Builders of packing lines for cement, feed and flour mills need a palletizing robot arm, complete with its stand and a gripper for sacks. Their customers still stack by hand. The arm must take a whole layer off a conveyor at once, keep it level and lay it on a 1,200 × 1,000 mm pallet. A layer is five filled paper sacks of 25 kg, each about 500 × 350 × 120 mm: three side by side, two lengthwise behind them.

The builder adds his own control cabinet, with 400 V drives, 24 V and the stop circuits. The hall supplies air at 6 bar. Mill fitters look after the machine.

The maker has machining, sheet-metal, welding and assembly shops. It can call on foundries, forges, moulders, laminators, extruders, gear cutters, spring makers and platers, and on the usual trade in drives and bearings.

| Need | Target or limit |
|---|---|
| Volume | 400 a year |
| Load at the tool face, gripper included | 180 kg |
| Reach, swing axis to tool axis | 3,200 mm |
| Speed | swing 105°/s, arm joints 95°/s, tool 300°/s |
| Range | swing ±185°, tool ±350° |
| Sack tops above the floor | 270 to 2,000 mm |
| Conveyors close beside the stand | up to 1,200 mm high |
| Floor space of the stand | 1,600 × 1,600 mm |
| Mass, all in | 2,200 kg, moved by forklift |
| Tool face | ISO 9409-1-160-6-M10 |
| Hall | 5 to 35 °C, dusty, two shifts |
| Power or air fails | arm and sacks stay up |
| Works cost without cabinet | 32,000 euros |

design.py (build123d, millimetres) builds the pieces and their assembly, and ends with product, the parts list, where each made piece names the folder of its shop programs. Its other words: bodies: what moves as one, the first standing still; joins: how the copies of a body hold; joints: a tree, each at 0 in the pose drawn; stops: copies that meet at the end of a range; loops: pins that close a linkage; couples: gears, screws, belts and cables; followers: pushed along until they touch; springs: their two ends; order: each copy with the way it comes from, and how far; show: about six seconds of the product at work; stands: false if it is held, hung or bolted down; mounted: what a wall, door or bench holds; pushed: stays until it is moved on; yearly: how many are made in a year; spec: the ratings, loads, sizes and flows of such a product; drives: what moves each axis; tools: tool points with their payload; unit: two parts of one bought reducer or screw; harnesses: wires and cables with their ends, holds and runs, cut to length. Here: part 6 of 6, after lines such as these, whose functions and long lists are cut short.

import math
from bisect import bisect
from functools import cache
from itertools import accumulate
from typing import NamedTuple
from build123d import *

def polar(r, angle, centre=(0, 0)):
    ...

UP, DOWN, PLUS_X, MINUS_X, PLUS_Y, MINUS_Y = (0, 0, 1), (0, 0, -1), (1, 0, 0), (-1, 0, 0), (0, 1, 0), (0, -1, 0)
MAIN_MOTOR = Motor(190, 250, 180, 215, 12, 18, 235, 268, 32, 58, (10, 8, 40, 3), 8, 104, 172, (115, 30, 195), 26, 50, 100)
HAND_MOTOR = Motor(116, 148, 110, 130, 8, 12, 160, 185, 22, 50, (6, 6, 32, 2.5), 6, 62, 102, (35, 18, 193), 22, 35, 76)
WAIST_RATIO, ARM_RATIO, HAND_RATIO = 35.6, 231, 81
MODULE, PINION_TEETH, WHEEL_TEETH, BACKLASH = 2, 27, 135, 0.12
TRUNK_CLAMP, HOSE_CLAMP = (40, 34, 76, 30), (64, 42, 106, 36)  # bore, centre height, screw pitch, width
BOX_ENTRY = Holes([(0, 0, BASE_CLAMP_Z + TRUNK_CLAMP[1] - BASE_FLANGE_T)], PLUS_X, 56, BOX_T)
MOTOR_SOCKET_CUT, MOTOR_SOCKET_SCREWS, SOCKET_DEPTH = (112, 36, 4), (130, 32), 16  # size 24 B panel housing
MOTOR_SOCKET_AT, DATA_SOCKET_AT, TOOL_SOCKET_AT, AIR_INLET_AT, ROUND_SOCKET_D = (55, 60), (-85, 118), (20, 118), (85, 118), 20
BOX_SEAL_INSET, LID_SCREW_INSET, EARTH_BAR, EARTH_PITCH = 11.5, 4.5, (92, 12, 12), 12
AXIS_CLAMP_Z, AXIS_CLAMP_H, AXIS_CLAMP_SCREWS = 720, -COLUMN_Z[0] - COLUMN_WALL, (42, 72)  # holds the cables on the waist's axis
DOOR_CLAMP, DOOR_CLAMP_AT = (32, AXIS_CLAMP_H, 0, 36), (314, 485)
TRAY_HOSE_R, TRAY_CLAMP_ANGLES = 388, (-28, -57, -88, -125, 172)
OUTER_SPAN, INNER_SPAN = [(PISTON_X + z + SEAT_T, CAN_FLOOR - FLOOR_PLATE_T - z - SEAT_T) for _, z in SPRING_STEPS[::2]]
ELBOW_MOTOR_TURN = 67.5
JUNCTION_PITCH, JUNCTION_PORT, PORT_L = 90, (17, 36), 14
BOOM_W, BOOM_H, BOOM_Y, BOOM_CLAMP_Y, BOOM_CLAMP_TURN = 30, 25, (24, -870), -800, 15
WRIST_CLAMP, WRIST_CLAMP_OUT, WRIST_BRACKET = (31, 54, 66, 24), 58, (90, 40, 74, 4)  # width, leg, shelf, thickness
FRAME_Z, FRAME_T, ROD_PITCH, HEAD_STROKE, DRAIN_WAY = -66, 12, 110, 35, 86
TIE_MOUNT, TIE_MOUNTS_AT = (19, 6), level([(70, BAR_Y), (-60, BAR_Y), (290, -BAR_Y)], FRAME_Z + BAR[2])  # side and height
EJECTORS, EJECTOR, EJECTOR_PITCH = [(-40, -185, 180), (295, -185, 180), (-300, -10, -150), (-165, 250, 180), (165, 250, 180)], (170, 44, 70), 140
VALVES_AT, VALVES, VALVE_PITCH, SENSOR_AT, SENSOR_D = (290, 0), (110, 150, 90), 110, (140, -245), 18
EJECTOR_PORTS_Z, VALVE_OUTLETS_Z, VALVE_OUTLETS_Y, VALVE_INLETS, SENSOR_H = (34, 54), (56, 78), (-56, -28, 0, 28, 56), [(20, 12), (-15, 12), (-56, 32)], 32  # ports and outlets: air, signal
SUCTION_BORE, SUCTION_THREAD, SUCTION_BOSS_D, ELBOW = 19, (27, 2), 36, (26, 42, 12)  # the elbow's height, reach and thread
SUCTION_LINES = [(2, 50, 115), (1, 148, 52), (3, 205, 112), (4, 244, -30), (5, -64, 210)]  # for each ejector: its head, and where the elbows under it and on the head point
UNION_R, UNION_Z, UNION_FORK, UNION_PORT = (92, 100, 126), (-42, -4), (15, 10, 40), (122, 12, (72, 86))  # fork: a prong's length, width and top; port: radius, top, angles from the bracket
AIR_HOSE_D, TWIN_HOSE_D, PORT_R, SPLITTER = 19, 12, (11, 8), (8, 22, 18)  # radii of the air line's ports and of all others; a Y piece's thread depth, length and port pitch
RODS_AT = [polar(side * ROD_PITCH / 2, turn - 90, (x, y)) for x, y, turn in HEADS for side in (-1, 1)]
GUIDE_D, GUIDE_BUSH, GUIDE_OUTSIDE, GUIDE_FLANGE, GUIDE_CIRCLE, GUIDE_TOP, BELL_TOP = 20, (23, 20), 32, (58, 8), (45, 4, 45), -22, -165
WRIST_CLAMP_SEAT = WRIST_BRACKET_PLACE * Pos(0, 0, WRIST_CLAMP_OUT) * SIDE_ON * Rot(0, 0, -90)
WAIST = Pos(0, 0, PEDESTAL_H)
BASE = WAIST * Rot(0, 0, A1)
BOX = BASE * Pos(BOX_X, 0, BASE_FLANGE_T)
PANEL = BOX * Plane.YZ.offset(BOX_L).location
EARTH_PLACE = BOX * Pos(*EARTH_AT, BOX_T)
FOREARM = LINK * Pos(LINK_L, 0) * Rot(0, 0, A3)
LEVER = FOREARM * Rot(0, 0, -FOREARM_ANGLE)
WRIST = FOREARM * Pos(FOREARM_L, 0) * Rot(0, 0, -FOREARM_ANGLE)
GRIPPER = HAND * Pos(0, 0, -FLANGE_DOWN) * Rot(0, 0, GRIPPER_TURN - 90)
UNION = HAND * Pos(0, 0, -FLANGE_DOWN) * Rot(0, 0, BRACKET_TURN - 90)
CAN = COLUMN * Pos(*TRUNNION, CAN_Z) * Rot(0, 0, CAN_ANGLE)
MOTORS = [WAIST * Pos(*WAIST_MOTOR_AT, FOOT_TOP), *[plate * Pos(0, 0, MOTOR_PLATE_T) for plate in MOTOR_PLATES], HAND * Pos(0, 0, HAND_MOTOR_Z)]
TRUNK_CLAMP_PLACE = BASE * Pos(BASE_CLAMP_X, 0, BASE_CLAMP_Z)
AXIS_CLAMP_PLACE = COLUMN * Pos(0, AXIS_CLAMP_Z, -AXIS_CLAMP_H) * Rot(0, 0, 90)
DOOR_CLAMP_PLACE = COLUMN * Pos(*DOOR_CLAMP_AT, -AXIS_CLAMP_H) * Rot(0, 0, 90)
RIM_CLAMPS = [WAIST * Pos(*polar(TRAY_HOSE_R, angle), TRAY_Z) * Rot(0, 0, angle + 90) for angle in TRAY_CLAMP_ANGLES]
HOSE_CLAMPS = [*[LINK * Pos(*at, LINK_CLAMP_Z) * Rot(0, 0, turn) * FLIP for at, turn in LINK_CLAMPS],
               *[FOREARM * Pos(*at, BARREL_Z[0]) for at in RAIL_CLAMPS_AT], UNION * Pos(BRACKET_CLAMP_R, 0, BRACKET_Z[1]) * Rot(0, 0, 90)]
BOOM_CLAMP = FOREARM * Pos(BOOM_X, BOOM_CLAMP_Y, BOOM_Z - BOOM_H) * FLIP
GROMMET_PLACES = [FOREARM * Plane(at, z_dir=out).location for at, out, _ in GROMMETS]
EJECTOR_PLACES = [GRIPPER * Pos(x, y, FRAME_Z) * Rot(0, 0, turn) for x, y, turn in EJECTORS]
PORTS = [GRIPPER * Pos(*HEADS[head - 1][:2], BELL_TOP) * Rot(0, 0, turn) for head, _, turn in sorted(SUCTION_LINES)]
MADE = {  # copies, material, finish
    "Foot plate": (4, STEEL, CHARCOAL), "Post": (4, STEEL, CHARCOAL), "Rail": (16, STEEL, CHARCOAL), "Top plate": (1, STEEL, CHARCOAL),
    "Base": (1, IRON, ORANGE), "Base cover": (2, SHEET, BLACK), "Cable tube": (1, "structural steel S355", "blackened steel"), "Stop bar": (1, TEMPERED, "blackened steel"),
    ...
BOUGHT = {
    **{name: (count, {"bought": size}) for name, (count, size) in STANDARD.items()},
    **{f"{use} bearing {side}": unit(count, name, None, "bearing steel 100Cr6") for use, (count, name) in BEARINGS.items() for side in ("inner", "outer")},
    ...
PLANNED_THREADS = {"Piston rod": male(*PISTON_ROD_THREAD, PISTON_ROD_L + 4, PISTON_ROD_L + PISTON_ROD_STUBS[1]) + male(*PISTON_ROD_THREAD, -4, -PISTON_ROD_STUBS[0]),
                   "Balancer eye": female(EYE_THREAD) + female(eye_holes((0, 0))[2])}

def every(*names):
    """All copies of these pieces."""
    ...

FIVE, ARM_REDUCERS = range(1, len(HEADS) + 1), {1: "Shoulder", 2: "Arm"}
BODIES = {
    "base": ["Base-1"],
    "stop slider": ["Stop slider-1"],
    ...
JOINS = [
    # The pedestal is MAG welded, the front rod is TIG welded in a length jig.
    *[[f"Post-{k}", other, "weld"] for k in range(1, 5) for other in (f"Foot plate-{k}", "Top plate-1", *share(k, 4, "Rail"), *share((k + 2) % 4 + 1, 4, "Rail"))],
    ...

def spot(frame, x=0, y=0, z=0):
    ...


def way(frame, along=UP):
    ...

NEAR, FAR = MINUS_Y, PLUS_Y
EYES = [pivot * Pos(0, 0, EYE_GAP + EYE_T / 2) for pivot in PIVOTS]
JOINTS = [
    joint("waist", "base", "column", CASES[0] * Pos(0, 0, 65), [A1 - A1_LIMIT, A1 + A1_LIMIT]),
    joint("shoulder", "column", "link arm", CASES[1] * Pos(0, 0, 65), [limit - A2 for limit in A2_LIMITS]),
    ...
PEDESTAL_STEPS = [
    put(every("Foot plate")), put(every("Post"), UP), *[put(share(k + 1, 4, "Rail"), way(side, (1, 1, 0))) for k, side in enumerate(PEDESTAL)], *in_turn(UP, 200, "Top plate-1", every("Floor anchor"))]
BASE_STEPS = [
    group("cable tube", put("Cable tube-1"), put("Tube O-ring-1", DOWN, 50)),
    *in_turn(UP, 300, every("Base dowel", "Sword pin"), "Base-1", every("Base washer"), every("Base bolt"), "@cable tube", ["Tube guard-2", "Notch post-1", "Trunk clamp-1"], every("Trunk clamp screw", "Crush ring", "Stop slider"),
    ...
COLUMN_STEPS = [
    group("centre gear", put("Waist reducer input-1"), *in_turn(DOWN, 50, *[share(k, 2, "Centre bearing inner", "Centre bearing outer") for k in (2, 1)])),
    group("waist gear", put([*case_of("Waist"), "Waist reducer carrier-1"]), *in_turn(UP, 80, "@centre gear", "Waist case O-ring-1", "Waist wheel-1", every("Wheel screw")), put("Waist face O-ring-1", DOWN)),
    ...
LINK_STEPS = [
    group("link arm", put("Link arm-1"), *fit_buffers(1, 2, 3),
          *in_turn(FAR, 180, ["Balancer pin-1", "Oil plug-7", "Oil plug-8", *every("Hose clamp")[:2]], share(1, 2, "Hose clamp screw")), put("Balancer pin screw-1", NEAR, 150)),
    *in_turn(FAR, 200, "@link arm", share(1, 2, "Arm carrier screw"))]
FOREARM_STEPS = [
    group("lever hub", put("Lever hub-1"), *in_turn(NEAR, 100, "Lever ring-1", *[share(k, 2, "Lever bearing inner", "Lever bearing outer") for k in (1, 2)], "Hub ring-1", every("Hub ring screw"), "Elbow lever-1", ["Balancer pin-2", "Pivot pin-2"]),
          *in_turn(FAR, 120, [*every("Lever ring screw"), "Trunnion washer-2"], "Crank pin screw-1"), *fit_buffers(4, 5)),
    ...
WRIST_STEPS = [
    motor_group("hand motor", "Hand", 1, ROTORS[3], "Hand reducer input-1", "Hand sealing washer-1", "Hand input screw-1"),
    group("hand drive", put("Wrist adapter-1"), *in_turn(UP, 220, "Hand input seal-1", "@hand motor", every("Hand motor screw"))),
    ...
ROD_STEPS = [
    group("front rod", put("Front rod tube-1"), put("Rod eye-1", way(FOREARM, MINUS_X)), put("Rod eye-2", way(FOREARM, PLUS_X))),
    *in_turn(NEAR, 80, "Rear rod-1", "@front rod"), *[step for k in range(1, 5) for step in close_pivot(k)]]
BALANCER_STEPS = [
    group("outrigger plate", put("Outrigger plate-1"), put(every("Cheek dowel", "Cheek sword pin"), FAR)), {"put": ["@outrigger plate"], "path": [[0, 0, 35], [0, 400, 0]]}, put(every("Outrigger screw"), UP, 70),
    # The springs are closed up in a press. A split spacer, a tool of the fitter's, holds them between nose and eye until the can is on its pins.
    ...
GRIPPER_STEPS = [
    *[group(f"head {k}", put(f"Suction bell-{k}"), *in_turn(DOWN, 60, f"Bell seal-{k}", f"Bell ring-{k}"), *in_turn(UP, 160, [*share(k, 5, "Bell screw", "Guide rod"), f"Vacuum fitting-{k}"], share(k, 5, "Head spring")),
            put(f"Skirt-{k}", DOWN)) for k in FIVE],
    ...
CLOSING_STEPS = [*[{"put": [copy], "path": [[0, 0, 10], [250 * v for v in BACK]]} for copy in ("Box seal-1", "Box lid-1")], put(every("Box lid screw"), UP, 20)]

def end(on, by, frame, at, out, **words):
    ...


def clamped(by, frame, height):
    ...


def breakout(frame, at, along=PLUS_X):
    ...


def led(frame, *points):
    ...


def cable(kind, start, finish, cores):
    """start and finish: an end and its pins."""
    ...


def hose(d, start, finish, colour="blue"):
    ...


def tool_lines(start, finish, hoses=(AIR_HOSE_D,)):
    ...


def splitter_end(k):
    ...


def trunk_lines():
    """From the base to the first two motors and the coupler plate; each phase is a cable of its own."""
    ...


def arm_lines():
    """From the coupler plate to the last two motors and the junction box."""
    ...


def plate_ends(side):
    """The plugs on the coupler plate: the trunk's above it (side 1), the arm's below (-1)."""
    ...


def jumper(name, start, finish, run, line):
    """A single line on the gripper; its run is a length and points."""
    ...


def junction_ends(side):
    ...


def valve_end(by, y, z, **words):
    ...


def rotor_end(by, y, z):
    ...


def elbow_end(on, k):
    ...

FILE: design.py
def ejector_lines(k, outlet, way_out, tied, way_in, lengths):
    """An ejector's air hose and, above it, the lead of its switch and release valve; they are tied together between their ends."""
    ends, runs = {}, [tied] * (len(tied) > 1)
    for line, plugs, rise, valve_z, port_z, (out, back) in zip(("air", "signal"), (("fitting", "fitting"), ("M8 4", "lead")), (0, 14), VALVE_OUTLETS_Z, EJECTOR_PORTS_Z, lengths):
        ends[f"valve {line}"] = valve_end(plugs[0], VALVE_OUTLETS_Y[outlet], valve_z, keyed="cut to length and numbered")
        ends[line] = end(f"Ejector-{k}", plugs[1], EJECTOR_PLACES[k - 1], (-EJECTOR[0] / 2 - PORT_L, 0, port_z), MINUS_X)
        runs += [[f"valve {line}", out, *led(GRIPPER * Pos(0, 0, rise), *way_out), tied[0]], [tied[-1], back, *led(GRIPPER * Pos(0, 0, rise), *way_in), line]]
    cores = [*SENSOR_SUPPLY, (f"VACUUM{k}", "black", 0.01), (f"RELEASE{k}", "white", 0.05)]
    return {"name": f"Ejector lines {k}", "ends": ends, "holds": {name: GRIPPER_TIES[name] for name in tied[::2]}, "runs": runs,
            "cables": [hose(8, "valve air", "air"), cable("4x0.25 cable", ("valve signal", M8_PINS), ("signal", M8_PINS), cores)]}


FOUR = range(1, 5)
CORE_COLOURS = ("white", "brown", "green", "yellow", "grey", "pink", "blue", "red", "black")
TOOL_CORES = [("SHIELD", "grey", 0), ("TOOL_24V", "brown", 1), ("TOOL_0V", "blue", 1), ("CAN_H", "white", 0.05), ("CAN_L", "black", 0.05)]
SENSOR_SUPPLY, POWER_CONTACTS = [(net, colour, 0.1) for net, colour, _ in TOOL_CORES[1:3]], {"amps": 40, "mm2": 6}
IN_TURN, MOTOR_PINS, M8_PINS = range(1, 10), (1, 2, 6, 3, 4, 5), (1, 3, 4, 2)
MOTOR_ENDS = [{f"{line} {axis}": end(on, by, frame, (motor.socket[0], row * motor.socket[1], motor.socket[2]), PLUS_X, keyed=f"{line} insert", **({"exit": way(FOREARM, (*polar(1, ELBOW_MOTOR_TURN - 90), 0))} if axis == 3 else {}))
               for line, row in (("motor", -1), ("resolver", 1))}
              for axis, frame, (on, by, motor) in zip(FOUR, MOTORS, [(copy, "M23", MAIN_MOTOR) for copy in every("Main motor housing")] + [("Hand motor housing-1", "M17", HAND_MOTOR)])]
# The trunk stays above the base's sole, and is clamped with the waist at mid-range. 600 of its free length lie on the axis and twist by 310 degrees a metre each way:
# it is made of loose cables of about 6 across, which bear that. The two air hoses lie free in their ways through the axis clamp, and twist over their whole length.
TRUNK = {
    "name": "Trunk", "after": "Shoulder case screw-1",
    "ends": {**{name: end("Motor socket-1", "ferrule", PANEL, (MOTOR_SOCKET_AT[0], MOTOR_SOCKET_AT[1] + z, -SOCKET_DEPTH), DOWN, row=way(PANEL, PLUS_X), pitch=pitch, **words)
                for name, z, pitch, words in (("motors", -8, 7, POWER_CONTACTS), ("brakes", 12, 5, {}))},
             "earth": end("Earth bar-1", "ferrule", EARTH_PLACE, (3.5 * EARTH_PITCH, -EARTH_BAR[1] / 2, EARTH_BAR[2] / 2), MINUS_Y, row=way(BOX, PLUS_X), pitch=EARTH_PITCH),
             "base signal": end("Tool socket-1", "solder", PANEL, (*TOOL_SOCKET_AT, -SOCKET_DEPTH), DOWN, row=way(PANEL, PLUS_X), pitch=3),
             **{f"header {axis}": {"board": "Resolver board-1", "ref": f"J{axis + 1}", "keyed": "cut to length and numbered"} for axis in FOUR}, **MOTOR_ENDS[0], **MOTOR_ENDS[1], **plate_ends(1),
             "base air": splitter_end(1), "plate air": splitter_end(2)},
    "holds": {"trunk": clamped("Trunk clamp-1", TRUNK_CLAMP_PLACE, TRUNK_CLAMP[1]), "axis": clamped("Axis clamp-1", AXIS_CLAMP_PLACE, AXIS_CLAMP_H),
              "box": breakout(BOX, (16, *BOX_ENTRY.at[0][1:])), "tub": breakout(WAIST, (0, 0, AXIS_CLAMP_Z + 35), UP)},
    "runs": [
        ["motors", 180, "box"], ["brakes", 180, "box"], ["earth", 115, *led(BOX, (66, 25, 20)), "box"], ["base signal", 195, "box"], ["base air", 195, "box"],
        *[[f"header {axis}", length, *led(BOX, (90, y + 8, 75), (80, y / 2, 85)), "box"] for axis, y, length in zip(FOUR, (-58, -76, -94, -112), (270, 165, 190, 205))],
        ["box", 42, "trunk"], {"via": ["trunk", 1070, *led(BASE, (270, 0, 62), (110, 0, 32), (20, 0, 65), (0, 0, 140), (0, 0, 400)), "axis"], "cover": "braid"}, ["axis", 35, "tub"],
        {"via": ["tub", 605, *led(WAIST, (60, -60, 800), (200, -90, 700), (290, -130, 590), (255, -188, 575)), "motor 1"], "cover": "braid"},
        ["tub", 485, *led(WAIST, (50, -60, 780), (180, -85, 660), (255, -100, 590)), "resolver 1"],
        {"via": ["tub", 375, *led(WAIST, (-25, -60, 800), (-70, -160, 730), (-105, -230, 720)), "motor 2"], "cover": "braid"},
        ["tub", 360, *led(WAIST, (-45, -45, 815), (-95, -160, 790), (-120, -230, 780)), "resolver 2"],
        *[{"via": ["tub", length, *led(WAIST, (35, y / 2, 815), (95, y, 775)), f"plate motor {axis}"], "cover": "braid"} for axis, y, length in ((3, 22, 245), (4, -22, 245))],
        *[["tub", length, *led(WAIST, (x / 3, y / 2, 830), (x, y, 780)), f"plate {line}"] for line, x, y, length in (("resolver 3", 180, 22, 330), ("resolver 4", 180, -22, 320), ("signal", 140, 22, 320), ("air", 145, -22, 345))]],
    **trunk_lines()}
# The arm's harness is made up on the bench in its conduit. Its last branch is at the entry grommet, from where both ends are drawn through the forearm.
ARM_HARNESS = {
    "name": "Arm", "after": "Union bracket screw-1",
    "ends": {**plate_ends(-1), **MOTOR_ENDS[2], **MOTOR_ENDS[3], **junction_ends(-1)},
    "holds": {**{f"rim {k + 1}": clamped(f"Rim clamp-{k + 1}", frame, HOSE_CLAMP[1]) for k, frame in enumerate(RIM_CLAMPS)},
              **{f"clamp {k + 1}": clamped(f"Hose clamp-{k + 1}", frame, HOSE_CLAMP[1]) for k, frame in enumerate(HOSE_CLAMPS[:3])},
              **{name.lower(): {"by": f"{name} grommet-1", "at": spot(frame, z=-3), "along": way(frame)} for name, frame in zip(("Entry", "Elbow", "Wrist"), GROMMET_PLACES)},
              "door": clamped("Door clamp-1", DOOR_CLAMP_PLACE * Rot(0, 0, -90), DOOR_CLAMP[1]), "hand": clamped("Wrist clamp-1", WRIST * WRIST_CLAMP_SEAT, WRIST_CLAMP[1]), "rail": breakout(FOREARM, (-90, -248, -30))},
    "runs": [
        *[[f"plate {line}", length, "door"] for line, length in (("motor 3", 175), ("motor 4", 175), ("resolver 3", 110), ("resolver 4", 110), ("signal", 155), ("air", 192))],
        {"via": ["door", 295, *led(WAIST, (385, -25, 470), (395, -90, 410)), "rim 1"], "cover": "sleeve"},
        {"via": ["rim 1", 197, "rim 2", 211, "rim 3", 252, "rim 4", 432, *led(WAIST, (*polar(TRAY_HOSE_R, -157), 373)), "rim 5",
                 1080, *led(WAIST, (-410, 260, 400), (-420, 400, 600), (-440, 380, 860)), "clamp 1", 575, "clamp 2",
                 1050, *led(LEVER, (185, 100, -320), (165, 330, -260), (60, 430, -160), (-55, 395, -60)), "clamp 3", 89, "rail"], "cover": "conduit 48"},
        ["rail", 140, "junction signal"], ["rail", 190, "junction air"],
        {"via": ["rail", 510, *led(FOREARM, (40, -235, -35), (250, -255, 0), (325, -225, 12)), "entry"], "cover": "sleeve"},
        {"via": ["entry", 310, *led(FOREARM, (318, -110, 10), (295, -40, -12), (250, 20, -18)), "elbow"], "cover": "sleeve"},
        {"via": ["entry", 1050, *led(FOREARM, (335, -110, 12), (410, -55, 5), (800, -45, 0), (1150, -12, 22), (1215, -8, 5)), "wrist"], "cover": "sleeve"},
        ["elbow", 270, *led(FOREARM, (225, 60, 165)), "motor 3"], ["elbow", 350, *led(FOREARM, (225, 90, 165)), "resolver 3"],
        {"via": ["wrist", 565, *led(WRIST, (30, 100, -190), (-90, 80, -285), (-215, 60, -250)), "hand"], "cover": "conduit 23"}, ["hand", 75, "motor 4"], ["hand", 80, "resolver 4"]],
    **arm_lines()}
TOOL_HOSE = {
    "name": "Tool hose",
    "ends": {**junction_ends(1), **{f"union {line}": end("Union stator-1", by, UNION, (*polar(UNION_PORT[0], angle), UNION_PORT[1]), UP) for line, by, angle in zip(("air", "signal"), ("fitting", "M12 5"), UNION_PORT[2])}},
    "holds": {**{f"clamp {k}": clamped(f"Hose clamp-{k}", HOSE_CLAMPS[k - 1], HOSE_CLAMP[1]) for k in (4, 5)}, "boom": clamped("Boom clamp-1", BOOM_CLAMP * Rot(0, 0, BOOM_CLAMP_TURN), HOSE_CLAMP[1])},
    "runs": [["junction signal", 210, "clamp 4"], ["junction air", 260, "clamp 4"],
             {"via": ["clamp 4", 895, *led(FOREARM, (690, -390, -55), (900, -620, -125)), "boom", 1625, *led(WRIST, (-760, 360, -200), (-810, 90, -330), (-770, -120, -350), (-630, -165, -190)), "clamp 5"], "cover": "conduit 48"},
             *[["clamp 5", length, *led(UNION, (*polar(155, angle - 25), z)), f"union {line}"] for line, angle, z, length in zip(("air", "signal"), UNION_PORT[2], (85, 105), (280, 295))]],
    "cables": tool_lines("junction", "union")}
BOX_LEADS = [
    {"name": "Data lead", "after": "Data socket-1", "ends": {"board": {"board": "Resolver board-1", "ref": "J1"}, "socket": end("Data socket-1", "solder", PANEL, (*DATA_SOCKET_AT, -SOCKET_DEPTH), DOWN, row=way(PANEL, PLUS_X), pitch=2.5)},
     "runs": [{"via": ["board", 130, *led(BOX, (135, -70, 95)), "socket"], "cover": "twisted"}],
     "wires": [[net, f"board.{k + 1}", f"socket.{k + 1}", f"AWG24 {colour}", 0.5 if k < 2 else 0.05] for k, (net, colour) in enumerate(zip(("+24V", "GND", "TXP", "TXN", "RXP", "RXN"), CORE_COLOURS))]},
    {"name": "Earth lead", "after": "Earth screw-1",
     "ends": {"socket": end("Motor socket-1", "ferrule", PANEL, (MOTOR_SOCKET_AT[0] + 50, MOTOR_SOCKET_AT[1], -SOCKET_DEPTH), DOWN),
              "bar": end("Earth bar-1", "ferrule", EARTH_PLACE, (6 * EARTH_PITCH, EARTH_BAR[1] / 2, EARTH_BAR[2] / 2), PLUS_Y)},
     "runs": [["socket", 120, *led(BOX, (115, 122, 30)), "bar"]], "wires": [["PE", "socket.1", "bar.1", "6 mm2 flex green-yellow"]]}]
GRIPPER_TIES = {**{f"tie {k + 1}": {"tie": f"Tie mount-{k + 1}", **breakout(GRIPPER, (x, y, z + TIE_MOUNT[1] + 6))} for k, (x, y, z) in enumerate(TIE_MOUNTS_AT)},
                "front": breakout(GRIPPER, (142, -120, 2), PLUS_Y), "back": breakout(GRIPPER, (152, 140, 10), (-0.3, 1, 0)), "corner": breakout(GRIPPER, (215, 160, 2), (0.8, 0.6, 0))}
EJECTOR_LINES = [  # outlet, the way out, the ties, the way in, and the hose's and the lead's two lengths
    (1, [(155, -50, -6)], ["front"], [(120, -175, -8)], [(155, 135), (125, 135)]),
    (0, [(172, -85, -6), (205, -135, -2)], ["tie 3"], [(400, -132, -5), (452, -160, -20)], [(220, 260), (200, 260)]),
    (2, [(150, 22, -6), (130, 110, -4)], ["tie 1", 130, "tie 2"], [(-135, 105, -12)], [(250, 200), (225, 200)]),
    (3, [(166, 55, -6)], ["back"], [(95, 205, 0), (0, 245, -25)], [(160, 275), (130, 270)]),
    (4, [(178, 90, -6)], ["corner"], [(300, 195, -12), (320, 235, -27)], [(150, 215), (135, 215)])]
SUCTION_HOSES = (465, 285, 215, 210, 210)
GRIPPER_LINES = [
    jumper("Gripper air", rotor_end("fitting", *VALVE_INLETS[0]), valve_end("fitting", *VALVE_INLETS[0]), [95], hose(AIR_HOSE_D, "a", "b")),
    jumper("Gripper bus", rotor_end("lead", *VALVE_INLETS[1]), valve_end("M12 5", *VALVE_INLETS[1]), [55], cable("5x0.34 screened cable", ("a", IN_TURN), ("b", IN_TURN), TOOL_CORES)),
    jumper("Sensor lead", end("Sack sensor-1", "lead", GRIPPER, (*SENSOR_AT, FRAME_Z + SENSOR_H), UP), valve_end("M8 4", *VALVE_INLETS[2]), [250, (152, -215, 2), (170, -145, -8), (158, -85, -32)],
           cable("3x0.25 cable", ("a", M8_PINS), ("b", M8_PINS), [*SENSOR_SUPPLY, ("SACK", "black", 0.01)])),
    *[ejector_lines(k, *line) for k, line in zip(FIVE, EJECTOR_LINES)],
    *[jumper(f"Suction hose {k}", elbow_end(f"Ejector-{k}", len(PORTS) + k), elbow_end(f"Suction bell-{head}", head), [length], hose(SUCTION_BORE + 6, "a", "b", "clear"))
      for k, (head, _, _), length in zip(FIVE, SUCTION_LINES, SUCTION_HOSES)]]

product = {
    "name": "Four-axis palletizing robot with vacuum sack gripper",
    "yearly": 400,
    "pieces": {**{name: {"folder": name.lower().replace(" ", "_"), "material": material, "finish": finish, **({"threads": PLANNED_THREADS[name]} if name in PLANNED_THREADS else {})} for name, (_, material, finish) in MADE.items()},
               **{name: entry for name, (_, entry) in BOUGHT.items()}},
    "bodies": BODIES,
    "joins": JOINS,
    "joints": JOINTS,
    "loops": [{"between": pair, "at": spot(EYES[k]), "axis": list(NEAR)} for k, pair in ((1, ["rear rod", "lever"]), (3, ["front rod", "wrist"]), (4, ["balancer rod", "link arm"]))],
    "couples": [
        {"follows": "centre gear", "drive": "waist", "ratio": WAIST_RATIO, "between": ["Waist reducer input-1", "Waist reducer carrier-1"], "unit": True},
        {"follows": "waist rotor", "drive": "centre gear", "ratio": -WHEEL_TEETH / PINION_TEETH, "between": ["Waist pinion-1", "Waist wheel-1"]},
        {"follows": "shoulder rotor", "drive": "shoulder", "ratio": ARM_RATIO, "between": ["Shoulder reducer input-1", "Shoulder reducer carrier-1"], "unit": True},
        {"follows": "elbow rotor", "drive": "elbow", "ratio": -ARM_RATIO, "between": ["Arm reducer input-1", "Arm reducer carrier-1"], "unit": True},
        {"follows": "flange rotor", "drive": "flange", "ratio": HAND_RATIO, "between": ["Hand reducer input-1", "Hand reducer carrier-1"], "unit": True}],
    "followers": [{"joint": "trailing stop", "between": ["Stop slider-1", "Stop dog-1"], "pushed": True}],
    "stops": [{"joint": f"head {k}", "at": at, "between": [copy, f"Head guide-{2 * k}"]} for k in FIVE for at, copy in ((0, f"Rod bridge-{k}"), (HEAD_STROKE, f"Suction bell-{k}"))],
    "springs": [*[{"copy": copy, "from": ["can", spot(CAN, span[1])], "to": ["balancer rod", spot(CAN, span[0])]} for copy, span in (("Outer spring-1", OUTER_SPAN), ("Inner spring-1", INNER_SPAN))],
                *[{"copy": f"Head spring-{n + 1}", "from": ["gripper", spot(GRIPPER, *at, FRAME_Z - FRAME_T)], "to": [f"head {n // 2 + 1}", spot(GRIPPER, *at, BELL_TOP)]} for n, at in enumerate(RODS_AT)]],
    # Rated: the motor's torque through the gearing at 80 to 85 per cent. Peak: what the reducer bears when it starts and stops.
    # The counterbalance takes up to 5350 N m off the shoulder, and leaves its drive 4000 at most.
    "drives": [
        {"joint": "waist", "by": ["Main motor stator-1", "Main motor rotor-1"], "rated": 3100, "peak": 7800, "speed": 105, "brake": True},
        {"joint": "shoulder", "by": ["Main motor stator-2", "Main motor rotor-2"], "rated": 4300, "peak": 12250, "speed": 95, "brake": True},
        {"joint": "elbow", "by": ["Main motor stator-3", "Main motor rotor-3"], "rated": 4300, "peak": 12250, "speed": 95, "brake": True},
        {"joint": "flange", "by": ["Hand motor stator-1", "Hand motor rotor-1"], "rated": 410, "peak": 1020, "speed": 300, "brake": True}],
    "tools": [{"on": "Tool flange-1", "at": spot(GRIPPER), "payload_kg": 180}],  # at the flange: the gripper is part of it
    "harnesses": [TRUNK, ARM_HARNESS, TOOL_HOSE, *BOX_LEADS, *GRIPPER_LINES],
    "order": [*PEDESTAL_STEPS, *BASE_STEPS, *COLUMN_STEPS, *LINK_STEPS, *FOREARM_STEPS, *WRIST_STEPS, *ROD_STEPS, *BALANCER_STEPS, *GRIPPER_STEPS, *CLOSING_STEPS],
    "show": [{"move": {"shoulder": 16, "elbow": -3}, "seconds": 0.8}, {"move": {f"head {k}": 25 for k in FIVE}, "seconds": 0.3},
             {"move": {"shoulder": -22, "elbow": -5, **{f"head {k}": 0 for k in FIVE}}, "seconds": 1}, {"move": {"waist": 120, "flange": -120, "elbow": -25}, "seconds": 1.8},
             {"move": {"shoulder": 32, "elbow": -45}, "seconds": 1.1}, {"move": {"shoulder": 0, "elbow": -25}, "seconds": 0.8}, {"move": {"waist": 0, "flange": 0, "elbow": 0}, "seconds": 1.8}],
    "stands": False,
    "mounted": every("Foot plate", "Floor anchor"),
    "spec": {"grams": 1_710_000, "volts": 400,
             "flows": [{"of": "air", "bar": 0.75, "in": spot(PORTS[0], z=1 - ELBOW[2]), "out": spot(PORTS[0], ELBOW[1] - 1, 0, ELBOW[0]), "bore": SUCTION_BORE}]},  # vacuum, in one of five like heads
}
